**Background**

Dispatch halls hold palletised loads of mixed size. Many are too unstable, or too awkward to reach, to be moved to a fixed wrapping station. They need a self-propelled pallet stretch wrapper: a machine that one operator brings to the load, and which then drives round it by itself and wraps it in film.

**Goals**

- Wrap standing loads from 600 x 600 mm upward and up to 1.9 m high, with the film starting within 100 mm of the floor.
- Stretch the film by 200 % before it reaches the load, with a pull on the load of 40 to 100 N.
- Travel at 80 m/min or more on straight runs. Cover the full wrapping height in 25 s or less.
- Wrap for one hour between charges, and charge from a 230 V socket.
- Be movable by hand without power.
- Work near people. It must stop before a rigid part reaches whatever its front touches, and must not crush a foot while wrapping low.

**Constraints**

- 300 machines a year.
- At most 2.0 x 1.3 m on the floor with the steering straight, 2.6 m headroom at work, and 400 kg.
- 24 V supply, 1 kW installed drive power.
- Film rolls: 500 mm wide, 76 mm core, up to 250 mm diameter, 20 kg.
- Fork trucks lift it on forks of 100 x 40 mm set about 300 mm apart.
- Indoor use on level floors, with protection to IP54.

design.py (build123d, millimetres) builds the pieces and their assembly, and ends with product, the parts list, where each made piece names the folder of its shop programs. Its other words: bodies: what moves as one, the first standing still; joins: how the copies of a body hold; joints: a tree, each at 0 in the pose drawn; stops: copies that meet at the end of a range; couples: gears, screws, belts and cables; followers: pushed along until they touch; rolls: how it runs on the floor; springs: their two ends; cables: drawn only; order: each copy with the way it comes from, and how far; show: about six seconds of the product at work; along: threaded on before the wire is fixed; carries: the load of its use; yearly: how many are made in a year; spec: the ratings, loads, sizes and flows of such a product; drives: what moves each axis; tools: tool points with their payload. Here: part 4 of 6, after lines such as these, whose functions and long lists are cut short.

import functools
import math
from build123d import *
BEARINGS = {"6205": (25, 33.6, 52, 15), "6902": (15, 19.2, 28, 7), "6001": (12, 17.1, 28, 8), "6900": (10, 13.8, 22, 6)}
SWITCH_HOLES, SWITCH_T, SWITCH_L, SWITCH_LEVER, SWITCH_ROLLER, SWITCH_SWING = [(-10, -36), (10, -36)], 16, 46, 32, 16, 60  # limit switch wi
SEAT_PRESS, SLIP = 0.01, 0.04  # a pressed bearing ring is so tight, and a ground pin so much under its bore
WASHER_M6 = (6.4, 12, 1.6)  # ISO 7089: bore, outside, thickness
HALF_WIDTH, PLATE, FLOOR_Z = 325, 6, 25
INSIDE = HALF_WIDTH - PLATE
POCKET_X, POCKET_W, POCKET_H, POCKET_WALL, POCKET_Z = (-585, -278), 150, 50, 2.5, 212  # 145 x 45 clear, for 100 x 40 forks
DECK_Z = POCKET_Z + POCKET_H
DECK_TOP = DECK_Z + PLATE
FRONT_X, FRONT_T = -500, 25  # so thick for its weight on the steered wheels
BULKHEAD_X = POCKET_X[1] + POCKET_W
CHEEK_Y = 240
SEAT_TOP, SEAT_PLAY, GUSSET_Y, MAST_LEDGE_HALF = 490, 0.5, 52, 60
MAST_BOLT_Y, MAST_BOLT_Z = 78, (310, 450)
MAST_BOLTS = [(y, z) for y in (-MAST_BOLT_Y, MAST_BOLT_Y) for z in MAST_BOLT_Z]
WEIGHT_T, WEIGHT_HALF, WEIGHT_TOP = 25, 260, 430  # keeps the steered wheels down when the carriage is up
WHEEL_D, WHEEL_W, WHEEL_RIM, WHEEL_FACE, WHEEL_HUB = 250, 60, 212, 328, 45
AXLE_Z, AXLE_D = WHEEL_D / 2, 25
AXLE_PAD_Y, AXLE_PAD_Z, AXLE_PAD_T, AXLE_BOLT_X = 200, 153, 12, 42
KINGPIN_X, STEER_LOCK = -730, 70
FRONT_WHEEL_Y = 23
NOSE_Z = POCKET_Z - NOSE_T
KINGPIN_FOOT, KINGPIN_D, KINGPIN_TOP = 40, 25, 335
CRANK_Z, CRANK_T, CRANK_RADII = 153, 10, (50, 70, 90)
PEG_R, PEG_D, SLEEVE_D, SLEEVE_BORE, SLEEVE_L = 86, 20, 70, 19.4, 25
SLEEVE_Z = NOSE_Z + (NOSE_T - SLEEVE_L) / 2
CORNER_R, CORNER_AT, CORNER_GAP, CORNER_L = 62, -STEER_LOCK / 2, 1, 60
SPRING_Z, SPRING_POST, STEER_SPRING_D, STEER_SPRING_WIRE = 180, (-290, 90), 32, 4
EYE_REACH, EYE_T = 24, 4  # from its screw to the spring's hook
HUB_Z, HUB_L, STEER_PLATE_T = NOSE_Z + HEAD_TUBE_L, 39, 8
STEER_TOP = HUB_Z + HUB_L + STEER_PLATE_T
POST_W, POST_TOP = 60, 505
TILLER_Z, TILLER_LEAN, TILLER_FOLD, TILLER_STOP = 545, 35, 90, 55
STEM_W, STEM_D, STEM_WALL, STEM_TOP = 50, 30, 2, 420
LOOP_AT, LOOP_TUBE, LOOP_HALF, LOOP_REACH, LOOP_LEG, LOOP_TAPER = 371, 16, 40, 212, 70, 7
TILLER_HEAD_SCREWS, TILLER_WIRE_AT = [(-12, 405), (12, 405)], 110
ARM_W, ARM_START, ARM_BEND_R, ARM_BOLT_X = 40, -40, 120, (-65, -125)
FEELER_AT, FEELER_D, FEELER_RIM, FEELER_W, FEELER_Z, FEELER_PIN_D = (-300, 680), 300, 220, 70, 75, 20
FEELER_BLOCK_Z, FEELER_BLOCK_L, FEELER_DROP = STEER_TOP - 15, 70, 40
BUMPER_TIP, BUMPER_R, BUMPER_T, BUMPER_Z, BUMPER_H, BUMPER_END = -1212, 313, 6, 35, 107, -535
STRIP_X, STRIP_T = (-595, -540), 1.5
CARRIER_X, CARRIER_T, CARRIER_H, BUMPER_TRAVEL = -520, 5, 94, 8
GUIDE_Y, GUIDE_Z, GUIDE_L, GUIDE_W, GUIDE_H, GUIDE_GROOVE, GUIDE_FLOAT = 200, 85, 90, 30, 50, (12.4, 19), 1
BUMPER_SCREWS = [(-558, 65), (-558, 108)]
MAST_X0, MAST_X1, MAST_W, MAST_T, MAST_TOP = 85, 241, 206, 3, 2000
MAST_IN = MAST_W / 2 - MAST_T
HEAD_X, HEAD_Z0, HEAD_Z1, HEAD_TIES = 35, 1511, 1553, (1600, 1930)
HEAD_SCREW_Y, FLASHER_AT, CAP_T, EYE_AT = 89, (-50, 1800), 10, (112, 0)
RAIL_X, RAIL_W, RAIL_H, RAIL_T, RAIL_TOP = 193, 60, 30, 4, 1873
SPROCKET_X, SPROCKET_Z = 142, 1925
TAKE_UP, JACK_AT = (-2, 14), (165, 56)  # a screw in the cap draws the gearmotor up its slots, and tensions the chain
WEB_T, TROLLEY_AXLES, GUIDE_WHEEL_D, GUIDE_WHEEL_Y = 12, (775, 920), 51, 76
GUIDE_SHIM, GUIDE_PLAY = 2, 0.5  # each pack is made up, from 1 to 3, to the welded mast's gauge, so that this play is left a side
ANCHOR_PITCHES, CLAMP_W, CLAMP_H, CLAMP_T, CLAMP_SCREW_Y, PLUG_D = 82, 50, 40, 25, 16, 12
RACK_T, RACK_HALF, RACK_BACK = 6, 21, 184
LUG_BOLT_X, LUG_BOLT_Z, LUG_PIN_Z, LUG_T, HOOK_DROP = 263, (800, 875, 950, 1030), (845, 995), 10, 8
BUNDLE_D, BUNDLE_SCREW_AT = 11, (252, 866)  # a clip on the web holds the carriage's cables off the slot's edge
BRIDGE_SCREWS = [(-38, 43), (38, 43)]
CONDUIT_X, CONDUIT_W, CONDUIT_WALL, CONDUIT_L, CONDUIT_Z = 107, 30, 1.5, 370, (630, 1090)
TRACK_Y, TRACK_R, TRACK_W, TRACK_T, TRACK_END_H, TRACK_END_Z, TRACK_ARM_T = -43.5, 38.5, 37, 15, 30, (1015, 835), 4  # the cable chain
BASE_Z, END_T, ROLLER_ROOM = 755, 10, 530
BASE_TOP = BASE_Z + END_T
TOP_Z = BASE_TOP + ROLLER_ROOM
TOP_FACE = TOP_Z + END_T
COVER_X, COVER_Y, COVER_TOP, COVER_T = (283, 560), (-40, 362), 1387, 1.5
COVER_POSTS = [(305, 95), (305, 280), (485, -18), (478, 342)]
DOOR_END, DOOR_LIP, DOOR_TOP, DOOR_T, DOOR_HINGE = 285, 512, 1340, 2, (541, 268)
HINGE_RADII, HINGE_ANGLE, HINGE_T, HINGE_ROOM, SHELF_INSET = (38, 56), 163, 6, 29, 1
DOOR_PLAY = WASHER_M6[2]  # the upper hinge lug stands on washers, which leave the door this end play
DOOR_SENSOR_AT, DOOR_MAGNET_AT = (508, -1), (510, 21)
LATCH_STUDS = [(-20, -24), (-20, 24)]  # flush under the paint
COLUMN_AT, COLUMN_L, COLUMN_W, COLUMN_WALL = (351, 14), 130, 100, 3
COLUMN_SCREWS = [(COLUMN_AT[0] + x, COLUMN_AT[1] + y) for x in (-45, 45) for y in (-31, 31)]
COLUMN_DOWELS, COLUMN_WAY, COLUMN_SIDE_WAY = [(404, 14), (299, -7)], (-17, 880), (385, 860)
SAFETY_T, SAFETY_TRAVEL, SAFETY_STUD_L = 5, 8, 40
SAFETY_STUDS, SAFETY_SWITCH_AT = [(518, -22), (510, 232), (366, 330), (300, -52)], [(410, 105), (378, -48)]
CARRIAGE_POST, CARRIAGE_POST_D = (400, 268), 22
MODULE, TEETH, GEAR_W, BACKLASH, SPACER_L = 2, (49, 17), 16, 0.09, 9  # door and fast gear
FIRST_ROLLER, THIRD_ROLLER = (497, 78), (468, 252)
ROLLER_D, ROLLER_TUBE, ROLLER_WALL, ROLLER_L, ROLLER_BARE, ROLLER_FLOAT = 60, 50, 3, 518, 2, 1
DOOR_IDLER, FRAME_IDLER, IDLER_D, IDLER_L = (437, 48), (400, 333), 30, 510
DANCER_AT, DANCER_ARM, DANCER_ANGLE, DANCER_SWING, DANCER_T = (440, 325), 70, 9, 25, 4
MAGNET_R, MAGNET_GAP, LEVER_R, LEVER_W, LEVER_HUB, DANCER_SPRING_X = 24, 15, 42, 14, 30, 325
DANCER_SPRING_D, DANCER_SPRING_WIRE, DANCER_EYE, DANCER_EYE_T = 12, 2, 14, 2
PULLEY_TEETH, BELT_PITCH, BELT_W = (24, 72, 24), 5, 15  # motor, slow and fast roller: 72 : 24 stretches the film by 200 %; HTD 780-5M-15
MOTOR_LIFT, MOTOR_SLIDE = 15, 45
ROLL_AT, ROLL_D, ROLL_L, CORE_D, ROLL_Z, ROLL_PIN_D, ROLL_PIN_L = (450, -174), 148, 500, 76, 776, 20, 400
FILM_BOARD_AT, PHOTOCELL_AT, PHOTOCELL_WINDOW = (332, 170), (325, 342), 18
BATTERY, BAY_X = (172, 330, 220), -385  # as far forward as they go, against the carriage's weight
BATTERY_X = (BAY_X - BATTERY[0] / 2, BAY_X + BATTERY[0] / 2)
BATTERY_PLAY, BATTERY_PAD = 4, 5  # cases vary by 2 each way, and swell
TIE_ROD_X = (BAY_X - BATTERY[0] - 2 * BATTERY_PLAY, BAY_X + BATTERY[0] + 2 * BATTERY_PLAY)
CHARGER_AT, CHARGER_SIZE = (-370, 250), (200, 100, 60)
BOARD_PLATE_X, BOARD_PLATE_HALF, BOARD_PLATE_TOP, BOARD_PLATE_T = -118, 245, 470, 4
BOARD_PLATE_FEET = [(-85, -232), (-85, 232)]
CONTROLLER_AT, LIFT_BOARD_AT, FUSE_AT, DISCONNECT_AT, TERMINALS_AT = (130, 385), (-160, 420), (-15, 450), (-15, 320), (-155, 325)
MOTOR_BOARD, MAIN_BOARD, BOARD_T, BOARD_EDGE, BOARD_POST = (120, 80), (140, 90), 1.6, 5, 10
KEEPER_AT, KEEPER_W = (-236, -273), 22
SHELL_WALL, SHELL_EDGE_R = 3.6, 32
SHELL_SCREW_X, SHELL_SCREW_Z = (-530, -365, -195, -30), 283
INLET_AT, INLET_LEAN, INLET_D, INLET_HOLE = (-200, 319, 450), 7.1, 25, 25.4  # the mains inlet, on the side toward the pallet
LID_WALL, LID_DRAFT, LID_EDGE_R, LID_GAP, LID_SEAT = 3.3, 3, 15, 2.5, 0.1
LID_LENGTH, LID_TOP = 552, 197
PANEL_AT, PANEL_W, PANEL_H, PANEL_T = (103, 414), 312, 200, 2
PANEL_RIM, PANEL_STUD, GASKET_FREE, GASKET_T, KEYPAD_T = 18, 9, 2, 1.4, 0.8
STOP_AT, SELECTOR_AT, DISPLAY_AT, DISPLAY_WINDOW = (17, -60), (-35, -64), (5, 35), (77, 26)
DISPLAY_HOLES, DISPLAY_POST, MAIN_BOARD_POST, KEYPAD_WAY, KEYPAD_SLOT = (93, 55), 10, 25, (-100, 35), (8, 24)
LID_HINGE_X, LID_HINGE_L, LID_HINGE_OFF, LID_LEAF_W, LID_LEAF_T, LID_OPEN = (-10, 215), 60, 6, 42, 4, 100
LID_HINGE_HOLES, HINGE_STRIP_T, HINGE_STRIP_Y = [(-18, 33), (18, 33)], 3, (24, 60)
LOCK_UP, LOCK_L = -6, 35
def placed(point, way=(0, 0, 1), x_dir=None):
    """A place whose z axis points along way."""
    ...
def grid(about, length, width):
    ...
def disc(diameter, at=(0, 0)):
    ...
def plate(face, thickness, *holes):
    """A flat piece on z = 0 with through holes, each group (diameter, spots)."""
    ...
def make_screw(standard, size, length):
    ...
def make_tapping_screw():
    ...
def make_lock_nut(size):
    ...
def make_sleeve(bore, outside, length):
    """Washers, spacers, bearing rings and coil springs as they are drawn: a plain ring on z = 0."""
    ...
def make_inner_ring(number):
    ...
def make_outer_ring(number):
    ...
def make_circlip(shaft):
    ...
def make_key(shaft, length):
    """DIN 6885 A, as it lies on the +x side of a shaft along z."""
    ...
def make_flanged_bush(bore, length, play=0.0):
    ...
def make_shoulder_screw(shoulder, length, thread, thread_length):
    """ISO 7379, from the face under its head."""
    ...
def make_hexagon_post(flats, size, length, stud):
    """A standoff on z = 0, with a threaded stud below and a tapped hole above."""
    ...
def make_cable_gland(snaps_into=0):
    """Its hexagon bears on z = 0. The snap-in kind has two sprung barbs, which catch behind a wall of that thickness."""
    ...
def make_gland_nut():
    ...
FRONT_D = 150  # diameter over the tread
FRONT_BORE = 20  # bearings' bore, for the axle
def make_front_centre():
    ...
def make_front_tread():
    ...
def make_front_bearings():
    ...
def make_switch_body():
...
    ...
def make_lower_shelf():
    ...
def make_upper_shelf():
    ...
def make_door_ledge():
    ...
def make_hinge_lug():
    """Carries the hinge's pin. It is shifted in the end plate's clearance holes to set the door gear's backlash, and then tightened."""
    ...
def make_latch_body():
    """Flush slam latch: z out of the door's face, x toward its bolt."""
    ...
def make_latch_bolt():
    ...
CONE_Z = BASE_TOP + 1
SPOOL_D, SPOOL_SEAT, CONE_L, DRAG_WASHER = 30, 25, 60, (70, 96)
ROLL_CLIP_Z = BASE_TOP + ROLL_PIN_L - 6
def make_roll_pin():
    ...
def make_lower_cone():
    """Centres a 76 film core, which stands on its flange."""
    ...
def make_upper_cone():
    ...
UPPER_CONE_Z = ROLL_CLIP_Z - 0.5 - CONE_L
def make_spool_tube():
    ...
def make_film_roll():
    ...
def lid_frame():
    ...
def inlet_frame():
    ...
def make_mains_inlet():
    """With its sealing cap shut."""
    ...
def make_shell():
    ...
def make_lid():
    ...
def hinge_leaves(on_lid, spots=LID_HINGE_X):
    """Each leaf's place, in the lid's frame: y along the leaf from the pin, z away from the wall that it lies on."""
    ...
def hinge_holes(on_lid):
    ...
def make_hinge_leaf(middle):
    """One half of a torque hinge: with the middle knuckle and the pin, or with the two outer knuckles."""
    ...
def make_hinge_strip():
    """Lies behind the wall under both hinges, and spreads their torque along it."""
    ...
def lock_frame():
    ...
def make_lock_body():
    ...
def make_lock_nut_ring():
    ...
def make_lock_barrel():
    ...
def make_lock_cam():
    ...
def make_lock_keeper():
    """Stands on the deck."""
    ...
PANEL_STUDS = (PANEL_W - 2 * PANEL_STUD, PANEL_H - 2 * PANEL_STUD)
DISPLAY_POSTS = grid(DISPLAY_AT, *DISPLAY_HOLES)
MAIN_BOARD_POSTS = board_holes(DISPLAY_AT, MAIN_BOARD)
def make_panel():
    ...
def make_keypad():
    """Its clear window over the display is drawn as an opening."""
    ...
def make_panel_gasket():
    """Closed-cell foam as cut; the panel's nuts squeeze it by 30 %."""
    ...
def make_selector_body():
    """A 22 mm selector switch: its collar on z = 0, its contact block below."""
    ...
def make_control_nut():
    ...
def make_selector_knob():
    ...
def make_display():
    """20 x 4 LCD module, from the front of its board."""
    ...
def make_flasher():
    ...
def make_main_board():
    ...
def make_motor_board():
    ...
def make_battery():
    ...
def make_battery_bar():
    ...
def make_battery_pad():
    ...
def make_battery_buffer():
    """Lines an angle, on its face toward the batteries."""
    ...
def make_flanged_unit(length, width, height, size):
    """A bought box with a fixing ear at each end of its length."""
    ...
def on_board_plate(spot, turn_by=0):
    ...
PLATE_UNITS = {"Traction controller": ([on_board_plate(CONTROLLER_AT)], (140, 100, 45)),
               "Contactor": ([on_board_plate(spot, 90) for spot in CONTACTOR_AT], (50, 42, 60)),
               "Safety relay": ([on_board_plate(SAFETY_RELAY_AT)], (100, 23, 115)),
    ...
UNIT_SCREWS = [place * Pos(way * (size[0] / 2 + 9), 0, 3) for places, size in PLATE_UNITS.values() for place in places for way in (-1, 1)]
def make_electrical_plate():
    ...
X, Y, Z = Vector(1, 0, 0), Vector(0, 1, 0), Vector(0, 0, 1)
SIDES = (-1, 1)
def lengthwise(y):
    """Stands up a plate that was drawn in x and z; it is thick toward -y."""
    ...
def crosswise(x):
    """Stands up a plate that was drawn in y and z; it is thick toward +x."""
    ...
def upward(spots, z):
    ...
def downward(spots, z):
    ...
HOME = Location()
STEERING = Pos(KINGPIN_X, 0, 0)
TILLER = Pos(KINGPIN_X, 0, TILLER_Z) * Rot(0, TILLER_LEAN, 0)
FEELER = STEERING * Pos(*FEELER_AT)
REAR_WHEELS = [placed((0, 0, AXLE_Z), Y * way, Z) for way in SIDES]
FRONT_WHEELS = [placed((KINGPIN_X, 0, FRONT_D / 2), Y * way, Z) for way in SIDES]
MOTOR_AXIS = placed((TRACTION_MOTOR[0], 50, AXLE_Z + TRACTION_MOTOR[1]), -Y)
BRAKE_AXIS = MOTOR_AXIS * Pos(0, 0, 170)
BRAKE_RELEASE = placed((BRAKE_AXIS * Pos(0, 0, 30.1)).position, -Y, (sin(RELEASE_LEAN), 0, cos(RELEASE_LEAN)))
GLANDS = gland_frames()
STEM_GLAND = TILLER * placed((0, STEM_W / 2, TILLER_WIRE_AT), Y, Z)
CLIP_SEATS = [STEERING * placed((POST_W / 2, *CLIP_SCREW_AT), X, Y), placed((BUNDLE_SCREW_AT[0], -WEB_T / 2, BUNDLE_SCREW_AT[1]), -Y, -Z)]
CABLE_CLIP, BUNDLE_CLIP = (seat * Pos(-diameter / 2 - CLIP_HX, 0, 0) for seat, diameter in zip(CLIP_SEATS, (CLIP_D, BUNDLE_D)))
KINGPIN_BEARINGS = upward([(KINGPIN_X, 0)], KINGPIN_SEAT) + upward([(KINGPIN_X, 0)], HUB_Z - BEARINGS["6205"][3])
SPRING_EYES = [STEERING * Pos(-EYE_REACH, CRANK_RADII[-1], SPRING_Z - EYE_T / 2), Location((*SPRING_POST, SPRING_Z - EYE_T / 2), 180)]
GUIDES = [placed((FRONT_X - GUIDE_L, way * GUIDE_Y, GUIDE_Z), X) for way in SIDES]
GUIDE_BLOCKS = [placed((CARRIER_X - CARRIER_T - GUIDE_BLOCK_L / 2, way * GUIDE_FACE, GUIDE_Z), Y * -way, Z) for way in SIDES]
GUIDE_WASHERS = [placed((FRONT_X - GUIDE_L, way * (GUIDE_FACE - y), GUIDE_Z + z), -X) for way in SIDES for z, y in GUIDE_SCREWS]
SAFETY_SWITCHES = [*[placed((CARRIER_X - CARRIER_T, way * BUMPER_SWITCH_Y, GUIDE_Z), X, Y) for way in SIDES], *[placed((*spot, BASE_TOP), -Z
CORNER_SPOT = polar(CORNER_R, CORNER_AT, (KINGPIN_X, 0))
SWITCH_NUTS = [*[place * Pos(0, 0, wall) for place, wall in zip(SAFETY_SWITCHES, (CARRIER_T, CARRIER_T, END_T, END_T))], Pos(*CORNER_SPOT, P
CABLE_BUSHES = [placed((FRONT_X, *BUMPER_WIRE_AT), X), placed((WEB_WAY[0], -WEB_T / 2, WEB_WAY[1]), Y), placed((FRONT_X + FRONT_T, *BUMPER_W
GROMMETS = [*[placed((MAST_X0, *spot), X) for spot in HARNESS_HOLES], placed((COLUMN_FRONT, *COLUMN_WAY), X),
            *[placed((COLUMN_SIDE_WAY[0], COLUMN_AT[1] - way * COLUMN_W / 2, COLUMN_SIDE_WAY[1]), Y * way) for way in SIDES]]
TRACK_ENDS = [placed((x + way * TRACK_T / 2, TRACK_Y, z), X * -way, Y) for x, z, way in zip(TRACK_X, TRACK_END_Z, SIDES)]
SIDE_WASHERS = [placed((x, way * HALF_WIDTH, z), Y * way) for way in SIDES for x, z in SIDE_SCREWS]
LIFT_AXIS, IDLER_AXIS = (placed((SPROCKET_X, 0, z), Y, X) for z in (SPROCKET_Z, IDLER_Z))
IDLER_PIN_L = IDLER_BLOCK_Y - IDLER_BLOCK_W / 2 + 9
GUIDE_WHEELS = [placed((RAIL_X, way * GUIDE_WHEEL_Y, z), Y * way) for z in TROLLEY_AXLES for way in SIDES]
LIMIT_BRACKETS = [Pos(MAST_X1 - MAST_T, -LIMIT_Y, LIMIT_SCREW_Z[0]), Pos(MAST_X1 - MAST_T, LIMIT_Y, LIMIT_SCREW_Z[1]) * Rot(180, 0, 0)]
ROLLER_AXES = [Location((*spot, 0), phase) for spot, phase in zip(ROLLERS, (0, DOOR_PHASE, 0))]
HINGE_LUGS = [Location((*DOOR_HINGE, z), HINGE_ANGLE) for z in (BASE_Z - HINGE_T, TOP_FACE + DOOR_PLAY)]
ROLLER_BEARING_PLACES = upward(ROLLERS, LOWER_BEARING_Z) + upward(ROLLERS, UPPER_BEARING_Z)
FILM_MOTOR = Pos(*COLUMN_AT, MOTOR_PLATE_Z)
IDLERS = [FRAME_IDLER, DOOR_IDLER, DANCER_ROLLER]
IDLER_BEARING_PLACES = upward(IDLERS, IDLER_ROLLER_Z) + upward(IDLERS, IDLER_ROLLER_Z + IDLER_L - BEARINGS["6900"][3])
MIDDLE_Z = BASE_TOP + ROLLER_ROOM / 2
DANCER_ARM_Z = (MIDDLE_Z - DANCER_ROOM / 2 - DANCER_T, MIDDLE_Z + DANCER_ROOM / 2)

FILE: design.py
DANCER_EYES = [Location((x, DANCER_SPRING_POST[1], DANCER_LEVER_Z + DANCER_LEVER_H), turn_by) for x, turn_by in ((DANCER_SPRING_X, 0), (DANCER_AT[0], 180))]
DANCER_HOOKS = [(place * Pos(DANCER_EYE, 0, DANCER_EYE_T / 2)).position for place in DANCER_EYES]
LID = lid_frame()
PANEL = LID * Pos(*PANEL_AT, LID_TOP + GASKET_T)
KEYPAD_TOP = PANEL_T + KEYPAD_T
MAIN_BOARD_PLACE = PANEL * placed((*DISPLAY_AT, PANEL_T - MAIN_BOARD_POST), -Z, X)
CONTROLS = [PANEL * Pos(*spot) for spot in (STOP_AT, SELECTOR_AT)]
LOCK = LID * lock_frame()
SHELL_GAP = 3.4  # between side plate and shell, at the screws
SHELL_PADS = [placed((x, way * HALF_WIDTH, SHELL_SCREW_Z), Y * way) for way in SIDES for x in SHELL_SCREW_X]
LATCH_STUD_PLACES = [place * Pos(*spot) * Rot(180, 0, 0) for place in LATCHES for spot in LATCH_STUDS]
PANEL_STUD_PLACES = [PANEL * p for p in downward(grid((0, 0), *PANEL_STUDS), PANEL_T)]
HINGE_HOLE_PLACES = [LID * p for p in hinge_holes(True) + hinge_holes(False)]
HINGE_STRIPS = [LID * hinge_leaves(on_lid, [sum(LID_HINGE_X) / 2])[0] * Pos(0, 0, -LID_HINGE_OFF - wall - HINGE_STRIP_T) for on_lid, wall in ((True, LID_WALL), (False, SHELL_WALL))]
INLET = inlet_frame()
MOTOR_BOARDS = [on_board_plate(LIFT_BOARD_AT), Location((*FILM_BOARD_AT, TOP_FACE), 90)]
BOARD_POSTS = [place * Pos(*spot) for place in MOTOR_BOARDS for spot in board_holes((0, 0), MOTOR_BOARD)]
BATTERY_TOP = DECK_TOP + BATTERY[2]
BATTERY_ANGLES = [placed((x + way * BATTERY[0] / 2, -way * (BATTERY[1] / 2 + BATTERY_PLAY), DECK_TOP), X * -way, Y * -way) for x, way in zip(BATTERY_X, SIDES)]
TIE_ROD_L, COVER_POST_L = 250, COVER_TOP - COVER_T - TOP_FACE
END_WASHERS = [axis * Pos(0, 0, z + 0.5) for axis, z in zip(ROLLER_AXES, JOURNAL_ENDS)]

# each screw: standard, size, length and the places where its heads bear
SCREWS = {
    "Transaxle bolt": ("ISO4017", 10, 25, downward(grid((0, 0), 2 * AXLE_BOLT_X, 2 * AXLE_PAD_Y), AXLE_PAD_Z - AXLE_PAD_T)),
    "Side screw, nylon patch": ("ISO7380", 5, 6, [place * Pos(0, 0, 1) for place in SIDE_WASHERS]),
    "Wheel bolt, thread lock": ("ISO4017", 10, 20, [w * Pos(0, 0, WHEEL_SEAT + WHEEL_HUB + 3) for w in REAR_WHEELS]),
    "Kingpin screw, thread lock": ("ISO4762", 10, 25, [STEERING * Pos(0, 0, STEER_TOP)]),
    "Axle screw, thread lock": ("ISO4017", 8, 16, [STEERING * placed((0, 0, (FRONT_D - FRONT_BORE + SLIP) / 2 - 16), -Z)]),
    "Spring screw": ("ISO4762", 8, 30, [place * Pos(0, 0, EYE_T) for place in SPRING_EYES]),
    "Clip screw, nylon patch": ("ISO7380", 5, 8, [seat * Pos(0, 0, 2 * CLIP_T + 0.2) for seat in CLIP_SEATS]),
    "Arm bolt": ("ISO4762", 10, 60, [STEERING * Pos(x, 0, STEER_TOP + ARM_W) for x in ARM_BOLT_X]),
    "Feeler clamp screw": ("ISO4017", 8, 20, [FEELER * placed((-FEELER_PIN_D / 2 - 20, 0, FEELER_BLOCK_Z + FEELER_BLOCK_L / 2), -X)]),
    "Bumper screw, nylon patch": ("ISO7380", 5, 12, [placed((x, way * (BUMPER_R + STRIP_T), z), Y * way) for way in SIDES for x, z in BUMPER_SCREWS]),
    "Guide screw, thread lock": ("ISO4762", 6, 80, [place * Pos(0, 0, WASHER_M6[2]) for place in GUIDE_WASHERS]),
    "Switch screw": ("ISO4762", 4, 25, [place * Pos(*spot, SWITCH_T) for place in LIMIT_SWITCHES for spot in SWITCH_HOLES]),
    "Mast bolt": ("ISO4017", 12, 25, [placed((MAST_X0 - PLATE, *spot), -X) for spot in MAST_BOLTS]),
    "Gearbox screw": ("ISO7380", 6, 20, [placed((x, MAST_W / 2, z), Y) for x, z in GEARBOX_SCREWS]),
    "Sprocket screw, thread lock": ("ISO4762", 6, 16, [LIFT_AXIS * placed((0, 0, -26.4), -Z)]),
    "Idler bolt, thread lock": ("ISO4017", 12, 45, [IDLER_AXIS * placed((0, 0, -9), -Z)]),
    "Idler block screw": ("ISO4762", 8, 16, [placed((MAST_X0, *spot), -X) for spot in IDLER_BLOCK_SCREWS]),
    "Tension screw": ("ISO4017", 8, 40, upward([JACK_AT], MAST_TOP)),
    "Chain clamp screw": ("ISO4762", 6, 35, [placed((RACK_BACK - CLAMP_T, way * CLAMP_SCREW_Y, ANCHOR_Z), -X) for way in SIDES]),
    "Cable chain screw": ("ISO7380", 4, 12, [place * p for place, wall in zip(TRACK_ENDS, (MAST_T, TRACK_ARM_T)) for p in downward([(y, 0) for y in TRACK_SCREW_Y], -wall)]),
    "Limit screw": ("ISO7380", 5, 8, [place * placed((MAST_T, 0, 0), X) for place in LIMIT_BRACKETS] + [placed((MAST_X1, *spot), X) for spot in SPARE_SCREWS]),
    "Bridge screw": ("ISO7380", 5, 10, [placed((MAST_X1, *spot), X) for spot in BRIDGE_SCREWS]),
    "Head cover screw": ("ISO7380", 5, 10, [placed((HEAD_X, way * HEAD_SCREW_Y, z), -X) for way in SIDES for z in HEAD_TIES]),
    "Carriage bolt": ("ISO4762", 8, 20, [placed((LUG_BOLT_X, WEB_T / 2 + LUG_T, z), Y) for z in LUG_BOLT_Z]),
    "Post screw": ("ISO7380", 10, 25, downward([CARRIAGE_POST], BASE_Z) + upward([CARRIAGE_POST], TOP_FACE)),
    "Roll pin screw, thread lock": ("ISO10642", 10, 25, downward([ROLL_AT], BASE_Z)),
    "Guard screw, nylon patch": ("ISO7380", 5, 10, GUARD_ON_COLUMN + GUARD_ON_POST),
    "Column screw": ("ISO7380", 8, 20, downward(COLUMN_SCREWS, BASE_Z)),
    "Motor plate screw": ("ISO7380", 8, 16, upward(COLUMN_SCREWS, MOTOR_PLATE_Z + PLATE)),
    "Film motor screw": ("ISO7380", 6, 16, upward(FILM_MOTOR_SCREWS, MOTOR_PLATE_Z + PLATE)),
    "Spindle screw": ("ISO7380", 6, 20, downward([FRAME_IDLER], BASE_Z) + upward([FRAME_IDLER], TOP_FACE)
                      + downward([DOOR_IDLER], BASE_Z + SHELF_INSET) + upward([DOOR_IDLER], TOP_FACE - SHELF_INSET)),
    "Dancer screw, thread lock": ("ISO7380", 6, 16, downward([DANCER_ROLLER], DANCER_ARM_Z[0]) + upward([DANCER_ROLLER], DANCER_ARM_Z[1] + DANCER_T)),
    "Dancer eye screw": ("ISO7380", 4, 25, [DANCER_EYES[0] * Pos(0, 0, DANCER_EYE_T)]),
    "Shelf screw": ("ISO7380", 6, 20, upward(LEDGE_SCREWS, TOP_FACE - SHELF_INSET)),
    "Hinge lug screw": ("ISO7380", 6, 16, upward(HINGE_SCREWS, BASE_TOP)),
    "Upper lug screw": ("ISO7380", 6, 20, downward(HINGE_SCREWS, TOP_Z)),
    "Gear screw, thread lock": ("ISO7380", 5, 10, [place * Pos(0, 0, 1.5) for place in END_WASHERS]),
    "Pulley screw, thread lock": ("ISO7380", 4, 10, upward([COLUMN_AT], PULLEY_Z + PULLEY_L + 1)),
    "Sensor screw": ("ISO7045", 3, 20, upward(SENSOR_SCREWS[:2] + DOOR_SWITCH_SCREWS[:2], TOP_FACE + 14) + upward(DOOR_SWITCH_SCREWS[2:], TOP_FACE - SHELF_INSET + 14)),
    "Photocell screw": ("ISO7045", 3, 35, upward(SENSOR_SCREWS[2:], TOP_FACE + 30)),
    "Cover screw": ("ISO7380", 5, 10, upward(COVER_POSTS, COVER_TOP)),
    "Board screw": ("ISO7045", 3, 6, [place * Pos(0, 0, BOARD_POST + BOARD_T) for place in BOARD_POSTS]
                    + [PANEL * p for spots, post in ((DISPLAY_POSTS, DISPLAY_POST), (MAIN_BOARD_POSTS, MAIN_BOARD_POST)) for p in downward(spots, PANEL_T - post - BOARD_T)]),
    "Unit screw, nylon patch": ("ISO7380", 4, 10, UNIT_SCREWS),
    "Plate screw": ("ISO7380", 6, 10, upward(BOARD_PLATE_FEET, DECK_TOP + BOARD_PLATE_T)),
    "Deck screw": ("ISO7380", 5, 8, upward(CHARGER_SCREWS + KEEPER_SCREWS, DECK_TOP + 3)),
    "Lid hinge screw": ("ISO7380", 5, 20, HINGE_HOLE_PLACES),
    "Shell screw, nylon patch": ("ISO7380", 6, 16, [place * Pos(0, 0, SHELL_GAP + SHELL_WALL + 0.3) for place in SHELL_PADS]),
}
# each lock nut: size and the places where it bears
NUTS = {
    "Arm nut": (10, downward([(KINGPIN_X + x, 0) for x in ARM_BOLT_X], STEER_TOP - STEER_PLATE_T)),
    "Battery nut": (6, upward([(x, 0) for x in TIE_ROD_X], BATTERY_TOP + BATTERY_PAD + PLATE)),
    "Safety plate nut": (6, upward(SAFETY_STUDS, BASE_TOP)),
    "Latch nut": (4, [place * Pos(0, 0, DOOR_T + 3) for place in LATCH_STUD_PLACES]),
    "Panel nut": (4, [place * Pos(0, 0, PANEL_T + GASKET_T + LID_WALL) for place in PANEL_STUD_PLACES]),
    "Lid hinge nut": (5, [place * placed((0, 0, -LID_LEAF_T - HINGE_STRIP_T - (LID_WALL if k < 4 else SHELL_WALL)), -Z) for k, place in enumerate(HINGE_HOLE_PLACES)]),
}
HEAD_SCREWS = [TILLER * placed((-STEM_D / 2, *spot), -X) for spot in TILLER_HEAD_SCREWS]


def copies(piece, places):
    return [place * piece for place in places]


def screws(name):
    return copies(make_screw(*SCREWS[name][:3]), SCREWS[name][3])


def plate_units(name):
    places, size = PLATE_UNITS[name]
    return copies(make_flanged_unit(*size, 4), places)


def nuts(name):
    return copies(make_lock_nut(NUTS[name][0]), NUTS[name][1])


if __name__ == "__main__":
    assembly = Compound(children=[
        # chassis
        Pos(0, 0, FLOOR_Z) * make_floor(),  # Floor-1
        crosswise(FRONT_X) * make_front_plate(),  # Front plate-1
        crosswise(BULKHEAD_X - PLATE) * make_bulkhead(),  # Bulkhead-1
        *copies(make_side_plate(), [lengthwise(-INSIDE), lengthwise(HALF_WIDTH)]),  # Side plate
        *copies(make_fork_pocket(), [Pos(x + POCKET_W / 2, 0, POCKET_Z + POCKET_H / 2) * lengthwise(INSIDE) for x in POCKET_X]),  # Fork pocket
        *copies(make_cheek(), [lengthwise(PLATE - CHEEK_Y), lengthwise(CHEEK_Y)]),  # Cheek
        *copies(make_axle_seat(), [Location((0, way * AXLE_PAD_Y, AXLE_PAD_Z), 90 - 90 * way) for way in SIDES]),  # Axle seat
        *copies(make_rear_plate(), [Location((0, 0, (FLOOR_Z + DECK_Z) / 2), (90 - 90 * way, 0, 0)) for way in SIDES]),  # Rear plate
        HOME * make_mast_seat(),  # Mast seat-1
        Pos(0, 0, FLOOR_Z) * make_mast_ledge(),  # Mast ledge-1
        Pos(0, 0, DECK_Z) * make_deck(),  # Deck-1
        *copies(make_mast_gusset(), [Pos(MAST_X0 - PLATE, 0, DECK_TOP) * lengthwise(way * GUSSET_Y + PLATE / 2) for way in SIDES]),  # Mast gusset
        STEERING * Pos(0, 0, NOSE_Z) * make_nose(),  # Nose-1
        STEERING * Pos(0, 0, NOSE_Z) * make_head_tube(),  # Head tube-1
        crosswise(POCKET_X[0] - WEIGHT_T) * make_counterweight(),  # Counterweight-1
        Pos(*SPRING_POST, FLOOR_Z + PLATE) * make_spring_post(),  # Spring post-1
        *copies(make_battery_angle(), BATTERY_ANGLES),  # Battery angle
        *copies(make_sleeve(5.3, 10, 1), SIDE_WASHERS),  # Side washer
        *screws("Side screw, nylon patch"),  # Side screw, nylon patch
        # traction
        Pos(0, 0, AXLE_Z) * make_transaxle(),  # Transaxle-1
        MOTOR_AXIS * make_traction_motor(),  # Traction motor-1
        BRAKE_AXIS * make_parking_brake(),  # Parking brake-1
        BRAKE_RELEASE * make_brake_release(),  # Brake release-1
        *copies(make_half_shaft(), REAR_WHEELS),  # Half shaft
        *copies(make_key(AXLE_D, 32), [w * Pos(0, 0, HALF_SHAFT_END - 22) for w in REAR_WHEELS]),  # Wheel key
        *copies(make_wheel_centre(), REAR_WHEELS),  # Rear wheel centre
        *copies(make_tyre(), REAR_WHEELS),  # Rear tyre
        *copies(make_sleeve(10.5, 40, 3), [w * Pos(0, 0, WHEEL_SEAT + WHEEL_HUB) for w in REAR_WHEELS]),  # Wheel washer
        *screws("Wheel bolt, thread lock"),  # Wheel bolt, thread lock
        *screws("Transaxle bolt"),  # Transaxle bolt
        # steering
        *copies(make_outer_ring("6205"), KINGPIN_BEARINGS),  # Kingpin bearing outer ring
        *copies(make_inner_ring("6205"), KINGPIN_BEARINGS),  # Kingpin bearing inner ring
        KINGPIN_BEARINGS[0] * Pos(0, 0, BEARINGS["6205"][3]) * make_kingpin_spacer(),  # Kingpin spacer-1
        STEERING * make_kingpin(),  # Kingpin-1
        FRONT_WHEELS[1] * make_front_axle(),  # Front axle-1
        *copies(make_sleeve(21, 37, 3), [w * Pos(0, 0, KINGPIN_FOOT / 2) for w in FRONT_WHEELS]),  # Axle washer
        *copies(make_front_bearings(), [w * Pos(0, 0, FRONT_WHEEL_Y) for w in FRONT_WHEELS]),  # Front wheel bearings
        *copies(make_front_centre(), [w * Pos(0, 0, FRONT_WHEEL_Y) for w in FRONT_WHEELS]),  # Front wheel centre
        *copies(make_front_tread(), [w * Pos(0, 0, FRONT_WHEEL_Y) for w in FRONT_WHEELS]),  # Front tread
        *copies(make_circlip(FRONT_BORE), [w * Pos(0, 0, FRONT_CLIP) for w in FRONT_WHEELS]),  # Axle circlip
        STEERING * Pos(0, 0, CRANK_Z) * make_steering_crank(),  # Steering crank-1
        STEERING * Pos(-PEG_R, 0, CRANK_Z) * make_stop_peg(),  # Stop peg-1
        STEERING * Pos(-PEG_R, 0, SLEEVE_Z) * make_stop_sleeve(),  # Stop sleeve-1
        *screws("Axle screw, thread lock"),  # Axle screw, thread lock
        SPRING_EYES[0] * Rot(180, 0, 0) * make_sleeve(8.4, 16, SPRING_Z - EYE_T / 2 - CRANK_Z - CRANK_T),  # Spring spacer-1
        *copies(make_spring_eye(), SPRING_EYES),  # Spring eye
        *screws("Spring screw"),  # Spring screw
        placed((KINGPIN_X, SPRING_POST[1], SPRING_Z), X, Z) * make_steering_spring(),  # Steering spring-1
        STEERING * Pos(0, 0, KINGPIN_KEY_Z) * make_key(KINGPIN_D, KINGPIN_KEY_L),  # Kingpin key-1
        STEERING * Pos(0, 0, HUB_Z) * make_steering_hub(),  # Steering hub-1
        STEERING * Pos(0, 0, HUB_Z + HUB_L) * make_steering_plate(),  # Steering plate-1
        STEERING * Pos(0, 0, STEER_TOP) * make_steering_post(),  # Steering post-1
        *copies(make_tiller_cheek(), [Pos(KINGPIN_X, 0, TILLER_Z) * lengthwise(y) for y in (-POST_W / 2, POST_W / 2 + PLATE)]),  # Tiller cheek
        *copies(make_tiller_bar(), [Pos(KINGPIN_X + x, 0, TILLER_Z + z) * lengthwise(POST_W / 2 + PLATE) for x, z in TILLER_BARS]),  # Tiller bar
        *screws("Kingpin screw, thread lock"),  # Kingpin screw, thread lock
        Pos(*CORNER_SPOT, CRANK_Z + CRANK_T + CORNER_GAP) * make_corner_sensor(),  # Corner sensor-1
        CABLE_CLIP * make_clip_band(CLIP_D),  # Cable clip-1
        CABLE_CLIP * make_clip_liner(CLIP_D),  # Cable clip liner-1
        *screws("Clip screw, nylon patch"),  # Clip screw, nylon patch
        # tiller
        TILLER * lengthwise(0) * make_tiller_pin(),  # Tiller pin-1
        *copies(make_circlip(12), [placed((KINGPIN_X, way * TILLER_CLIP, TILLER_Z), Y * way) for way in SIDES]),  # Tiller circlip
        TILLER * make_tiller_stem(),  # Tiller stem-1
        TILLER * lengthwise(0) * make_tiller_bush(),  # Tiller bush-1
        *copies(make_tiller_loop(), [TILLER * placed((0, way * STEM_W / 2, LOOP_AT), X, Y * way) for way in SIDES]),  # Tiller loop
        TILLER * crosswise(STEM_D / 2) * make_tiller_neck(),  # Tiller neck-1
        TILLER * make_tiller_head(),  # Tiller head-1
        *copies(make_travel_button(), [TILLER * p for p in button_places()]),  # Travel button
        *copies(make_tapping_screw(), HEAD_SCREWS),  # Tiller head screw
        STEM_GLAND * make_cable_gland(STEM_WALL),  # Stem gland-1
        # feeler
        STEERING * Pos(0, 0, STEER_TOP + ARM_W / 2) * make_feeler_arm(),  # Feeler arm-1
        *copies(make_arm_sleeve(), [STEERING * Pos(x, 0, STEER_TOP) for x in ARM_BOLT_X]),  # Arm sleeve
        FEELER * Pos(0, 0, FEELER_BLOCK_Z) * make_feeler_block(),  # Feeler block-1
        FEELER * make_feeler_pin(),  # Feeler pin-1
        *copies(make_circlip(FEELER_PIN_D), [FEELER * Pos(0, 0, z) for z in FEELER_CLIPS]),  # Feeler circlip
        FEELER * Pos(0, 0, FEELER_Z) * make_feeler_bearings(),  # Feeler bearings-1
        FEELER * Pos(0, 0, FEELER_Z) * make_feeler_centre(),  # Feeler wheel centre-1
        FEELER * Pos(0, 0, FEELER_Z) * make_feeler_tread(),  # Feeler tread-1
        *screws("Feeler clamp screw"),  # Feeler clamp screw
        *screws("Arm bolt"),  # Arm bolt
        *nuts("Arm nut"),  # Arm nut
        # bumper
        HOME * make_bumper_band(),  # Bumper band-1
        HOME * make_bumper_carrier(),  # Bumper carrier-1
        *copies(make_bumper_guide(), GUIDE_BLOCKS),  # Bumper guide
        *copies(make_sleeve(*WASHER_M6), GUIDE_WASHERS),  # Guide washer
        *screws("Guide screw, thread lock"),  # Guide screw, thread lock
        *copies(make_bumper_spring(), [g * Pos(0, 0, GUIDE_L + CARRIER_X - FRONT_X) for g in GUIDES]),  # Bumper spring
        *copies(make_sleeve(12.3, 16, FRONT_X - CARRIER_X - BUMPER_TRAVEL), [g * Pos(0, 0, GUIDE_L + CARRIER_X - FRONT_X + BUMPER_TRAVEL) for g in GUIDES]),  # Bumper stop
        *copies(make_shoulder_screw(12, GUIDE_L, 10, 16), [g * Rot(180, 0, 0) for g in GUIDES]),  # Bumper guide screw, thread lock
        *copies(make_bumper_strip(), [lengthwise(-BUMPER_R), lengthwise(BUMPER_R + STRIP_T)]),  # Bumper strip
        *screws("Bumper screw, nylon patch"),  # Bumper screw, nylon patch
        *copies(make_safety_switch(), SAFETY_SWITCHES),  # Safety switch
        *copies(make_safety_plunger(), SAFETY_SWITCHES),  # Safety plunger
        *copies(make_switch_nut(), SWITCH_NUTS),  # Switch nut
        *copies(make_flanged_bush(10, 13), CABLE_BUSHES),  # Cable bush
        # mast
        HOME * make_mast_left(),  # Mast left-1
        HOME * make_mast_right(),  # Mast right-1

        *copies(make_mast_rail(), [Location((RAIL_X, way * MAST_IN, FLOOR_Z), 90 + 90 * way) for way in SIDES]),  # Mast rail
        *copies(make_mast_backing(), [Pos(0, way * MAST_BOLT_Y) * crosswise(MAST_X0 + MAST_T) for way in SIDES]),  # Mast backing
        *copies(make_cable_conduit(), [Pos(CONDUIT_X, CONDUIT_W / 2 - MAST_IN, z) for z in CONDUIT_Z]),  # Cable conduit
        Pos(0, 0, MAST_TOP - CAP_T) * make_mast_cap(),  # Mast cap-1
        lengthwise(MAST_IN) * make_gearbox_plate(),  # Gearbox plate-1
        *copies(make_head_lug(), [Pos(0, way * HEAD_SCREW_Y, z) * crosswise(HEAD_X + 2) for way in SIDES for z in HEAD_TIES]),  # Head lug
        HOME * make_head_cover(),  # Head cover-1
        placed((HEAD_X, *FLASHER_AT), -X) * make_flasher(),  # Flasher-1
        placed((HEAD_X + 2, *FLASHER_AT), X) * make_control_nut(),  # Flasher nut-1
        crosswise(MAST_X1 - MAST_T - PLATE) * make_slot_bridge(),  # Slot bridge-1
        Location((*EYE_AT, MAST_TOP), -45) * make_eye_bolt(),  # Eye bolt-1
        *copies(make_limit_bracket(), LIMIT_BRACKETS),  # Limit bracket
        *copies(make_grommet(), GROMMETS),  # Grommet
        *copies(make_blanking_plug(), [placed((MAST_X0, way * CLAMP_SCREW_Y, ANCHOR_Z), X) for way in SIDES]),  # Blanking plug
        *copies(make_cable_chain_end(), TRACK_ENDS),  # Cable chain end
        *screws("Cable chain screw"),  # Cable chain screw
        *screws("Mast bolt"),  # Mast bolt
        *screws("Limit screw"),  # Limit screw
        *screws("Bridge screw"),  # Bridge screw
        *screws("Head cover screw"),  # Head cover screw
        # lift
        LIFT_AXIS * make_lift_gearmotor(),  # Lift gearmotor-1
        LIFT_AXIS * make_lift_shaft(),  # Lift shaft-1
        LIFT_AXIS * Pos(0, 0, -10) * make_key(20, 22),  # Sprocket key-1
        LIFT_AXIS * Rot(180, 0, 0) * make_sprocket_sprocket(),  # Lift sprocket-1
        LIFT_AXIS * Pos(0, 0, -26.4) * make_sleeve(6.4, 30, 2),  # Sprocket washer-1
        LIFT_AXIS * make_chain(),  # Chain-1
        IDLER_AXIS * Rot(0, 0, 180) * make_idler_sprocket(),  # Idler sprocket-1
        IDLER_AXIS * make_idler_bearing(),  # Idler sprocket bearing-1
        IDLER_AXIS * Pos(0, 0, 9) * make_sleeve(12.3, 20, IDLER_PIN_L - 18),  # Idler spacer-1
        Pos(SPROCKET_X, 0, IDLER_Z) * make_idler_block(),  # Idler block-1
        *screws("Idler bolt, thread lock"),  # Idler bolt, thread lock
        *screws("Gearbox screw"),  # Gearbox screw
        *screws("Sprocket screw, thread lock"),  # Sprocket screw, thread lock
        *screws("Idler block screw"),  # Idler block screw
        *screws("Tension screw"),  # Tension screw
        lengthwise(WEB_T / 2) * make_trolley_web(),  # Trolley web-1
        *copies(make_trolley_axle(), [placed((RAIL_X, 0, z), Y) for z in TROLLEY_AXLES]),  # Trolley axle
        *copies(make_sleeve(12.1, 16, GUIDE_SHIM), GUIDE_WHEELS),  # Guide shim
        *copies(make_inner_ring("6001"), [w * Pos(0, 0, GUIDE_SHIM) for w in GUIDE_WHEELS]),  # Guide bearing inner ring
        *copies(make_outer_ring("6001"), [w * Pos(0, 0, GUIDE_SHIM) for w in GUIDE_WHEELS]),  # Guide bearing outer ring
        *copies(make_guide_wheel(), GUIDE_WHEELS),  # Guide wheel
        Pos(0, 0, ANCHOR_Z) * lengthwise(RACK_T / 2) * make_chain_rack(),  # Chain rack-1
        placed((RACK_BACK, 0, ANCHOR_Z), -X, Y) * make_chain_clamp(),  # Chain clamp-1
        *copies(make_chain_clamp_tapped(), [Location((0, 0, ANCHOR_Z), (90 - 90 * way, 0, 0)) * crosswise(RACK_BACK) for way in SIDES]),  # Chain clamp tapped
        *screws("Chain clamp screw"),  # Chain clamp screw
        Pos(0, 0, TRACK_END_Z[1]) * crosswise(TRACK_X[1] + TRACK_T / 2) * make_cable_chain_arm(),  # Cable chain arm-1
        *copies(plate(disc(10), WEB_T + LUG_T), [placed((LUG_BOLT_X, -WEB_T / 2, z), Y) for z in LUG_PIN_Z]),  # Hook pin
        *copies(make_switch_body(), LIMIT_SWITCHES),  # Limit switch
        *copies(make_switch_lever(), LIMIT_SWITCHES),  # Switch lever
        *screws("Switch screw"),  # Switch screw
        # carriage frame
        Pos(0, 0, BASE_Z) * make_base_plate(),  # Base plate-1
        Pos(*COLUMN_AT, BASE_TOP + END_T) * make_column(),  # Column-1
        *copies(make_column_cap(), [Pos(0, 0, z) for z in (BASE_TOP, TOP_Z - END_T)]),  # Column cap
        *copies(plate(disc(6), 20), upward(COLUMN_DOWELS, BASE_Z) + upward(COLUMN_DOWELS, TOP_Z - END_T)),  # Column dowel
        lengthwise(WEB_T / 2 + LUG_T) * make_carriage_lug(),  # Carriage lug-1
        Location((*CARRIAGE_POST, BASE_TOP), GUARD_AIM - 90) * make_carriage_post(),  # Carriage post-1
        HOME * make_roller_guard(),  # Roller guard-1
        *screws("Guard screw, nylon patch"),  # Guard screw, nylon patch
        Pos(0, 0, TOP_Z) * make_top_plate(),  # Top plate-1
        Pos(0, 0, TOP_FACE) * make_top_cover(),  # Top cover-1
        *copies(make_hexagon_post(10, 5, COVER_POST_L, 8), upward(COVER_POSTS, TOP_FACE)),  # Cover post
        *screws("Carriage bolt"),  # Carriage bolt
        BUNDLE_CLIP * make_clip_band(BUNDLE_D),  # Bundle clip-1
        BUNDLE_CLIP * make_clip_liner(BUNDLE_D),  # Bundle clip liner-1
        *screws("Post screw"),  # Post screw
        *screws("Column screw"),  # Column screw
        *screws("Cover screw"),  # Cover screw
        Pos(0, 0, SAFETY_Z) * make_safety_plate(),  # Safety plate-1
        *copies(plate(disc(6), SAFETY_STUD_L), upward(SAFETY_STUDS, SAFETY_Z)),  # Safety plate stud
        *nuts("Safety plate nut"),  # Safety plate nut
        # stretch rollers
        *copies(make_roller_tube(), [axis * Pos(0, 0, ROLLER_Z) for axis in ROLLER_AXES]),  # Roller tube
        *copies(make_roller_cover(), [axis * Pos(0, 0, ROLLER_Z + ROLLER_BARE) for axis in ROLLER_AXES]),  # Roller cover
        *copies(make_lower_journal(), downward(ROLLERS, ROLLER_Z)),  # Lower journal
        ROLLER_AXES[0] * Pos(0, 0, ROLLER_TOP) * make_slow_journal(),  # Slow journal-1
        ROLLER_AXES[1] * Pos(0, 0, ROLLER_TOP) * make_door_journal(),  # Door journal-1
        ROLLER_AXES[2] * Pos(0, 0, ROLLER_TOP) * make_fast_journal(),  # Fast journal-1
        *copies(make_inner_ring("6902"), ROLLER_BEARING_PLACES),  # Roller bearing inner ring
        *copies(make_outer_ring("6902"), ROLLER_BEARING_PLACES),  # Roller bearing outer ring
        *copies(make_sleeve(15.1, 19, SPACER_L), upward(ROLLERS[1:], GEAR_Z - SPACER_L)),  # Gear spacer
        Pos(*FIRST_ROLLER, GEAR_Z - SPACER_L) * make_sleeve(15.1, 19, FAST_GEAR_W + SPACER_L),  # Pulley spacer-1
        ROLLER_AXES[0] * Pos(0, 0, JOURNAL_KEYS[0][0]) * make_key(15, JOURNAL_KEYS[0][1]),  # Slow roller key-1
        ROLLER_AXES[1] * Pos(0, 0, JOURNAL_KEYS[1][0]) * make_key(15, JOURNAL_KEYS[1][1]),  # Door roller key-1
        ROLLER_AXES[2] * Pos(0, 0, JOURNAL_KEYS[2][0]) * make_key(15, JOURNAL_KEYS[2][1]),  # Fast roller key-1
        ROLLER_AXES[1] * Pos(0, 0, GEAR_Z) * make_door_gear(),  # Door gear-1
        ROLLER_AXES[2] * Pos(0, 0, GEAR_Z) * make_fast_gear(),  # Fast gear-1
        *copies(make_sleeve(5.3, 20, 1.5), END_WASHERS),  # Gear washer
        *screws("Gear screw, thread lock"),  # Gear screw, thread lock
        ROLLER_AXES[0] * Pos(0, 0, PULLEY_Z) * make_pulley(PULLEY_TEETH[1], 15),  # Slow pulley-1
        ROLLER_AXES[2] * Pos(0, 0, PULLEY_Z) * make_pulley(PULLEY_TEETH[2], 15),  # Fast pulley-1
        FILM_MOTOR * make_film_motor(),  # Film gearmotor-1
        FILM_MOTOR * make_film_motor_shaft(),  # Film motor shaft-1
        Pos(*COLUMN_AT, MOTOR_KEY[0]) * make_key(12, MOTOR_KEY[1]),  # Motor key-1
        Pos(*COLUMN_AT, PULLEY_Z) * make_pulley(PULLEY_TEETH[0], 12),  # Motor pulley-1
        Pos(*COLUMN_AT, PULLEY_Z + PULLEY_L) * make_sleeve(4.3, 16, 1),  # Pulley washer-1
        *screws("Pulley screw, thread lock"),  # Pulley screw, thread lock
        Pos(0, 0, PULLEY_Z + 10.5) * make_belt(),  # Belt-1
        Pos(0, 0, MOTOR_PLATE_Z) * make_motor_plate(),  # Motor plate-1
        *copies(make_hexagon_post(13, 8, MOTOR_LIFT, 20), upward(COLUMN_SCREWS, TOP_FACE)),  # Motor post
        *screws("Motor plate screw"),  # Motor plate screw
        *screws("Film motor screw"),  # Film motor screw
        # idlers and dancer
        *copies(make_idler_roller(), upward(IDLERS, IDLER_ROLLER_Z)),  # Idler roller
        *copies(make_inner_ring("6900"), IDLER_BEARING_PLACES),  # Idler bearing inner ring
        *copies(make_outer_ring("6900"), IDLER_BEARING_PLACES),  # Idler bearing outer ring
        *copies(make_circlip(10), downward(IDLERS, IDLER_ROLLER_Z - 0.1) + upward(IDLERS, IDLER_ROLLER_Z + IDLER_L + 0.1)),  # Idler circlip
        Pos(*FRAME_IDLER, MIDDLE_Z) * make_frame_spindle(),  # Frame spindle-1
        Pos(*DOOR_IDLER, MIDDLE_Z) * make_door_spindle(),  # Door spindle-1
        Pos(*DANCER_ROLLER, MIDDLE_Z) * make_dancer_spindle(),  # Dancer spindle-1
        *screws("Spindle screw"),  # Spindle screw
        *screws("Dancer screw, thread lock"),  # Dancer screw, thread lock
        Pos(*DANCER_AT) * make_dancer_shaft(),  # Dancer shaft-1
        *copies(make_dancer_arm(), [Location((*DANCER_AT, z), DANCER_ANGLE) for z in DANCER_ARM_Z]),  # Dancer arm
        *copies(make_flanged_bush(12, 9), downward([DANCER_AT], BASE_TOP) + upward([DANCER_AT], TOP_Z)),  # Dancer bush
        Pos(*DANCER_AT, DANCER_LEVER_Z) * make_magnet_lever(),  # Magnet lever-1
        placed((DANCER_AT[0] - LEVER_HUB / 2, DANCER_AT[1], DANCER_LEVER_Z + DANCER_LEVER_H / 2), X) * make_sleeve(2.4, 4, LEVER_HUB),  # Lever pin-1
        placed((DANCER_AT[0] + LEVER_W / 2, DANCER_AT[1] - MAGNET_R, DANCER_LEVER_Z + DANCER_LEVER_H / 2), -X) * plate(disc(10), 3),  # Magnet-1
        *copies(make_dancer_eye(), DANCER_EYES),  # Dancer eye
        Pos(*DANCER_SPRING_POST, TOP_FACE) * make_sleeve(4.3, 8, DANCER_LEVER_Z + DANCER_LEVER_H - TOP_FACE),  # Dancer spacer-1
        *screws("Dancer eye screw"),  # Dancer eye screw
        DANCER_EYES[1] * Pos(0, 0, DANCER_EYE_T) * make_tapping_screw(),  # Lever screw-1
        placed(DANCER_HOOKS[0], X, Z) * make_dancer_spring(),  # Dancer spring-1
        *copies(plate(disc(6), 20), upward(DANCER_PINS, TOP_Z + 2)),  # Dancer stop
        Pos(*HALL_AT, TOP_FACE) * make_sensor(14),  # Dancer sensor-1
        Pos(*PHOTOCELL_AT, TOP_FACE) * make_sensor(30),  # Photocell-1
        Location((*DOOR_SENSOR_AT, TOP_FACE), 90) * make_sensor(14),  # Door switch-1
        Location((*DOOR_MAGNET_AT, TOP_FACE - SHELF_INSET), 90) * make_sensor(14),  # Door magnet-1
        *screws("Sensor screw"),  # Sensor screw
        *screws("Photocell screw"),  # Photocell screw
        # door
        HOME * make_door(),  # Door-1
        Pos(0, 0, BASE_Z + SHELF_INSET) * make_lower_shelf(),  # Lower shelf-1
        Pos(0, 0, TOP_Z - SHELF_INSET) * make_upper_shelf(),  # Upper shelf-1
        Pos(0, 0, TOP_Z - SHELF_INSET - END_T) * make_door_ledge(),  # Door ledge-1
        *screws("Shelf screw"),  # Shelf screw
        *copies(make_hinge_lug(), HINGE_LUGS),  # Hinge lug
        *copies(make_flanged_bush(10, 10, 0.08), upward([DOOR_HINGE], BASE_Z + SHELF_INSET) + downward([DOOR_HINGE], TOP_FACE - SHELF_INSET)),  # Hinge bush
        *copies(plate(disc(10), 16), upward([DOOR_HINGE], BASE_Z - HINGE_T) + downward([DOOR_HINGE], TOP_FACE + DOOR_PLAY + HINGE_T)),  # Hinge pin
        *copies(make_sleeve(*WASHER_M6), upward(HINGE_SCREWS, TOP_FACE)),  # Hinge washer
        *screws("Hinge lug screw"),  # Hinge lug screw
        *screws("Upper lug screw"),  # Upper lug screw
        *copies(make_latch_body(), LATCHES),  # Latch body
        *copies(make_latch_bolt(), LATCHES),  # Latch bolt
        *copies(plate(disc(4), 12), LATCH_STUD_PLACES),  # Latch stud
        *nuts("Latch nut"),  # Latch nut
        # film roll
        Pos(*ROLL_AT, BASE_TOP) * make_roll_pin(),  # Roll pin-1
        *screws("Roll pin screw, thread lock"),  # Roll pin screw, thread lock
        Pos(*ROLL_AT, BASE_TOP) * make_sleeve(*DRAG_WASHER, CONE_Z - BASE_TOP),  # Drag washer-1
        Pos(*ROLL_AT, CONE_Z) * make_lower_cone(),  # Lower cone-1
        Pos(*ROLL_AT, CONE_Z + CONE_L - SPOOL_SEAT) * make_spool_tube(),  # Spool tube-1
        Pos(*ROLL_AT, UPPER_CONE_Z) * make_upper_cone(),  # Upper cone-1
        Pos(*ROLL_AT, ROLL_CLIP_Z) * make_circlip(ROLL_PIN_D),  # Roll circlip-1
        Pos(*ROLL_AT, ROLL_Z) * make_film_roll(),  # Film roll-1
        # electrics
        *copies(make_battery(), [Location((x, 0, DECK_TOP), 90 + 90 * way) for x, way in zip(BATTERY_X, SIDES)]),  # Battery
        *copies(plate(disc(6), -TIE_ROD_L), upward([(x, 0) for x in TIE_ROD_X], DECK_Z + TIE_ROD_L)),  # Tie rod, nylon patch
        Pos(0, 0, BATTERY_TOP) * make_battery_pad(),  # Battery pad-1
        *copies(make_battery_buffer(), BATTERY_ANGLES),  # Battery buffer
        *copies(make_sleeve(6, 4 * BATTERY_PLAY, BATTERY[2] + BATTERY_PAD), upward([(x, 0) for x in TIE_ROD_X], DECK_TOP)),  # Tie rod sleeve
        Pos(0, 0, BATTERY_TOP + BATTERY_PAD) * make_battery_bar(),  # Battery bar-1
        *nuts("Battery nut"),  # Battery nut
        Pos(*CHARGER_AT, DECK_TOP) * make_flanged_unit(*CHARGER_SIZE, 5),  # Charger-1
        HOME * make_electrical_plate(),  # Electrical plate-1
        *plate_units("Traction controller"),  # Traction controller
        *plate_units("Contactor"),  # Contactor
        *plate_units("Safety relay"),  # Safety relay
        *plate_units("Reverse relay"),  # Reverse relay
        *plate_units("Main fuse"),  # Main fuse
        *plate_units("Battery plug"),  # Battery plug
        *plate_units("Terminal block"),  # Terminal block
        *copies(make_motor_board(), [place * Pos(0, 0, BOARD_POST) for place in MOTOR_BOARDS]),  # Motor board
        *copies(make_hexagon_post(5.5, 3, BOARD_POST, 6), BOARD_POSTS),  # Board post
        *screws("Board screw"),  # Board screw
        *screws("Unit screw, nylon patch"),  # Unit screw, nylon patch
        *screws("Plate screw"),  # Plate screw
        *screws("Deck screw"),  # Deck screw
        # shell, lid and panel
        HOME * make_shell(),  # Shell-1
        *copies(make_sleeve(6.2, 16, SHELL_GAP + 0.3), SHELL_PADS),  # Shell pad
        *screws("Shell screw, nylon patch"),  # Shell screw, nylon patch
        INLET * make_mains_inlet(),  # Mains inlet-1
        INLET * placed((0, 0, -SHELL_WALL - 0.1), -Z) * make_sleeve(INLET_D, 33, 6),  # Mains inlet nut-1
        *copies(make_cable_gland(), GLANDS),  # Cable gland
        *copies(make_gland_nut(), [place * placed((0, 0, -SHELL_WALL - 0.1), -Z) for place in GLANDS]),  # Gland nut
        LID * make_lid(),  # Lid-1
        *copies(make_hinge_leaf(True), [LID * p for p in hinge_leaves(True)]),  # Lid leaf
        *copies(make_hinge_leaf(False), [LID * p for p in hinge_leaves(False)]),  # Shell leaf
        *copies(make_hinge_strip(), HINGE_STRIPS),  # Hinge strip
        *screws("Lid hinge screw"),  # Lid hinge screw
        *nuts("Lid hinge nut"),  # Lid hinge nut
        LOCK * make_lock_body(),  # Lock body-1
        LOCK * Pos(0, 0, -LID_WALL - 3) * make_lock_nut_ring(),  # Lock nut-1
        LOCK * make_lock_barrel(),  # Lock barrel-1
        LOCK * Pos(0, 0, -LOCK_L - 2.6) * make_lock_cam(),  # Lock cam-1
        Pos(*KEEPER_AT, DECK_TOP) * make_lock_keeper(),  # Lock keeper-1
        PANEL * Pos(0, 0, -GASKET_T) * make_panel_gasket(),  # Panel gasket-1
        PANEL * make_panel(),  # Panel-1
        PANEL * Pos(0, 0, PANEL_T) * make_keypad(),  # Keypad-1
        *copies(plate(disc(4), 12), PANEL_STUD_PLACES),  # Panel stud
        *nuts("Panel nut"),  # Panel nut
        CONTROLS[0] * Pos(0, 0, KEYPAD_TOP) * make_stop_body(),  # Emergency stop-1
        CONTROLS[0] * Pos(0, 0, STOP_PANEL) * make_stop_nut(),  # Emergency stop nut-1
        CONTROLS[0] * Pos(0, 0, KEYPAD_TOP) * make_stop_contacts(),  # Emergency stop contacts-1
        CONTROLS[0] * Pos(0, 0, KEYPAD_TOP) * make_stop_head(),  # Emergency stop head-1
        CONTROLS[1] * Pos(0, 0, KEYPAD_TOP) * make_selector_body(),  # Main switch-1
        CONTROLS[1] * Pos(0, 0, KEYPAD_TOP) * make_selector_knob(),  # Main switch knob-1
        CONTROLS[1] * Rot(180, 0, 0) * make_control_nut(),  # Main switch nut-1
        *copies(make_sleeve(3, 4.2, DISPLAY_POST), [PANEL * p for p in downward(DISPLAY_POSTS, PANEL_T)]),  # Display standoff
        *copies(make_sleeve(3, 4.2, MAIN_BOARD_POST), [PANEL * p for p in downward(MAIN_BOARD_POSTS, PANEL_T)]),  # Board standoff
        PANEL * Pos(*DISPLAY_AT, PANEL_T - DISPLAY_POST) * make_display(),  # Display-1
        MAIN_BOARD_PLACE * make_main_board(),  # Main board-1
    ])


# ---------------------------------------------------------------- the product
GREY, BLUE, YELLOW, DARK = "#a4a8ad paint", "#2a528f paint", "#e8bb14 paint", "#5d6064 paint"
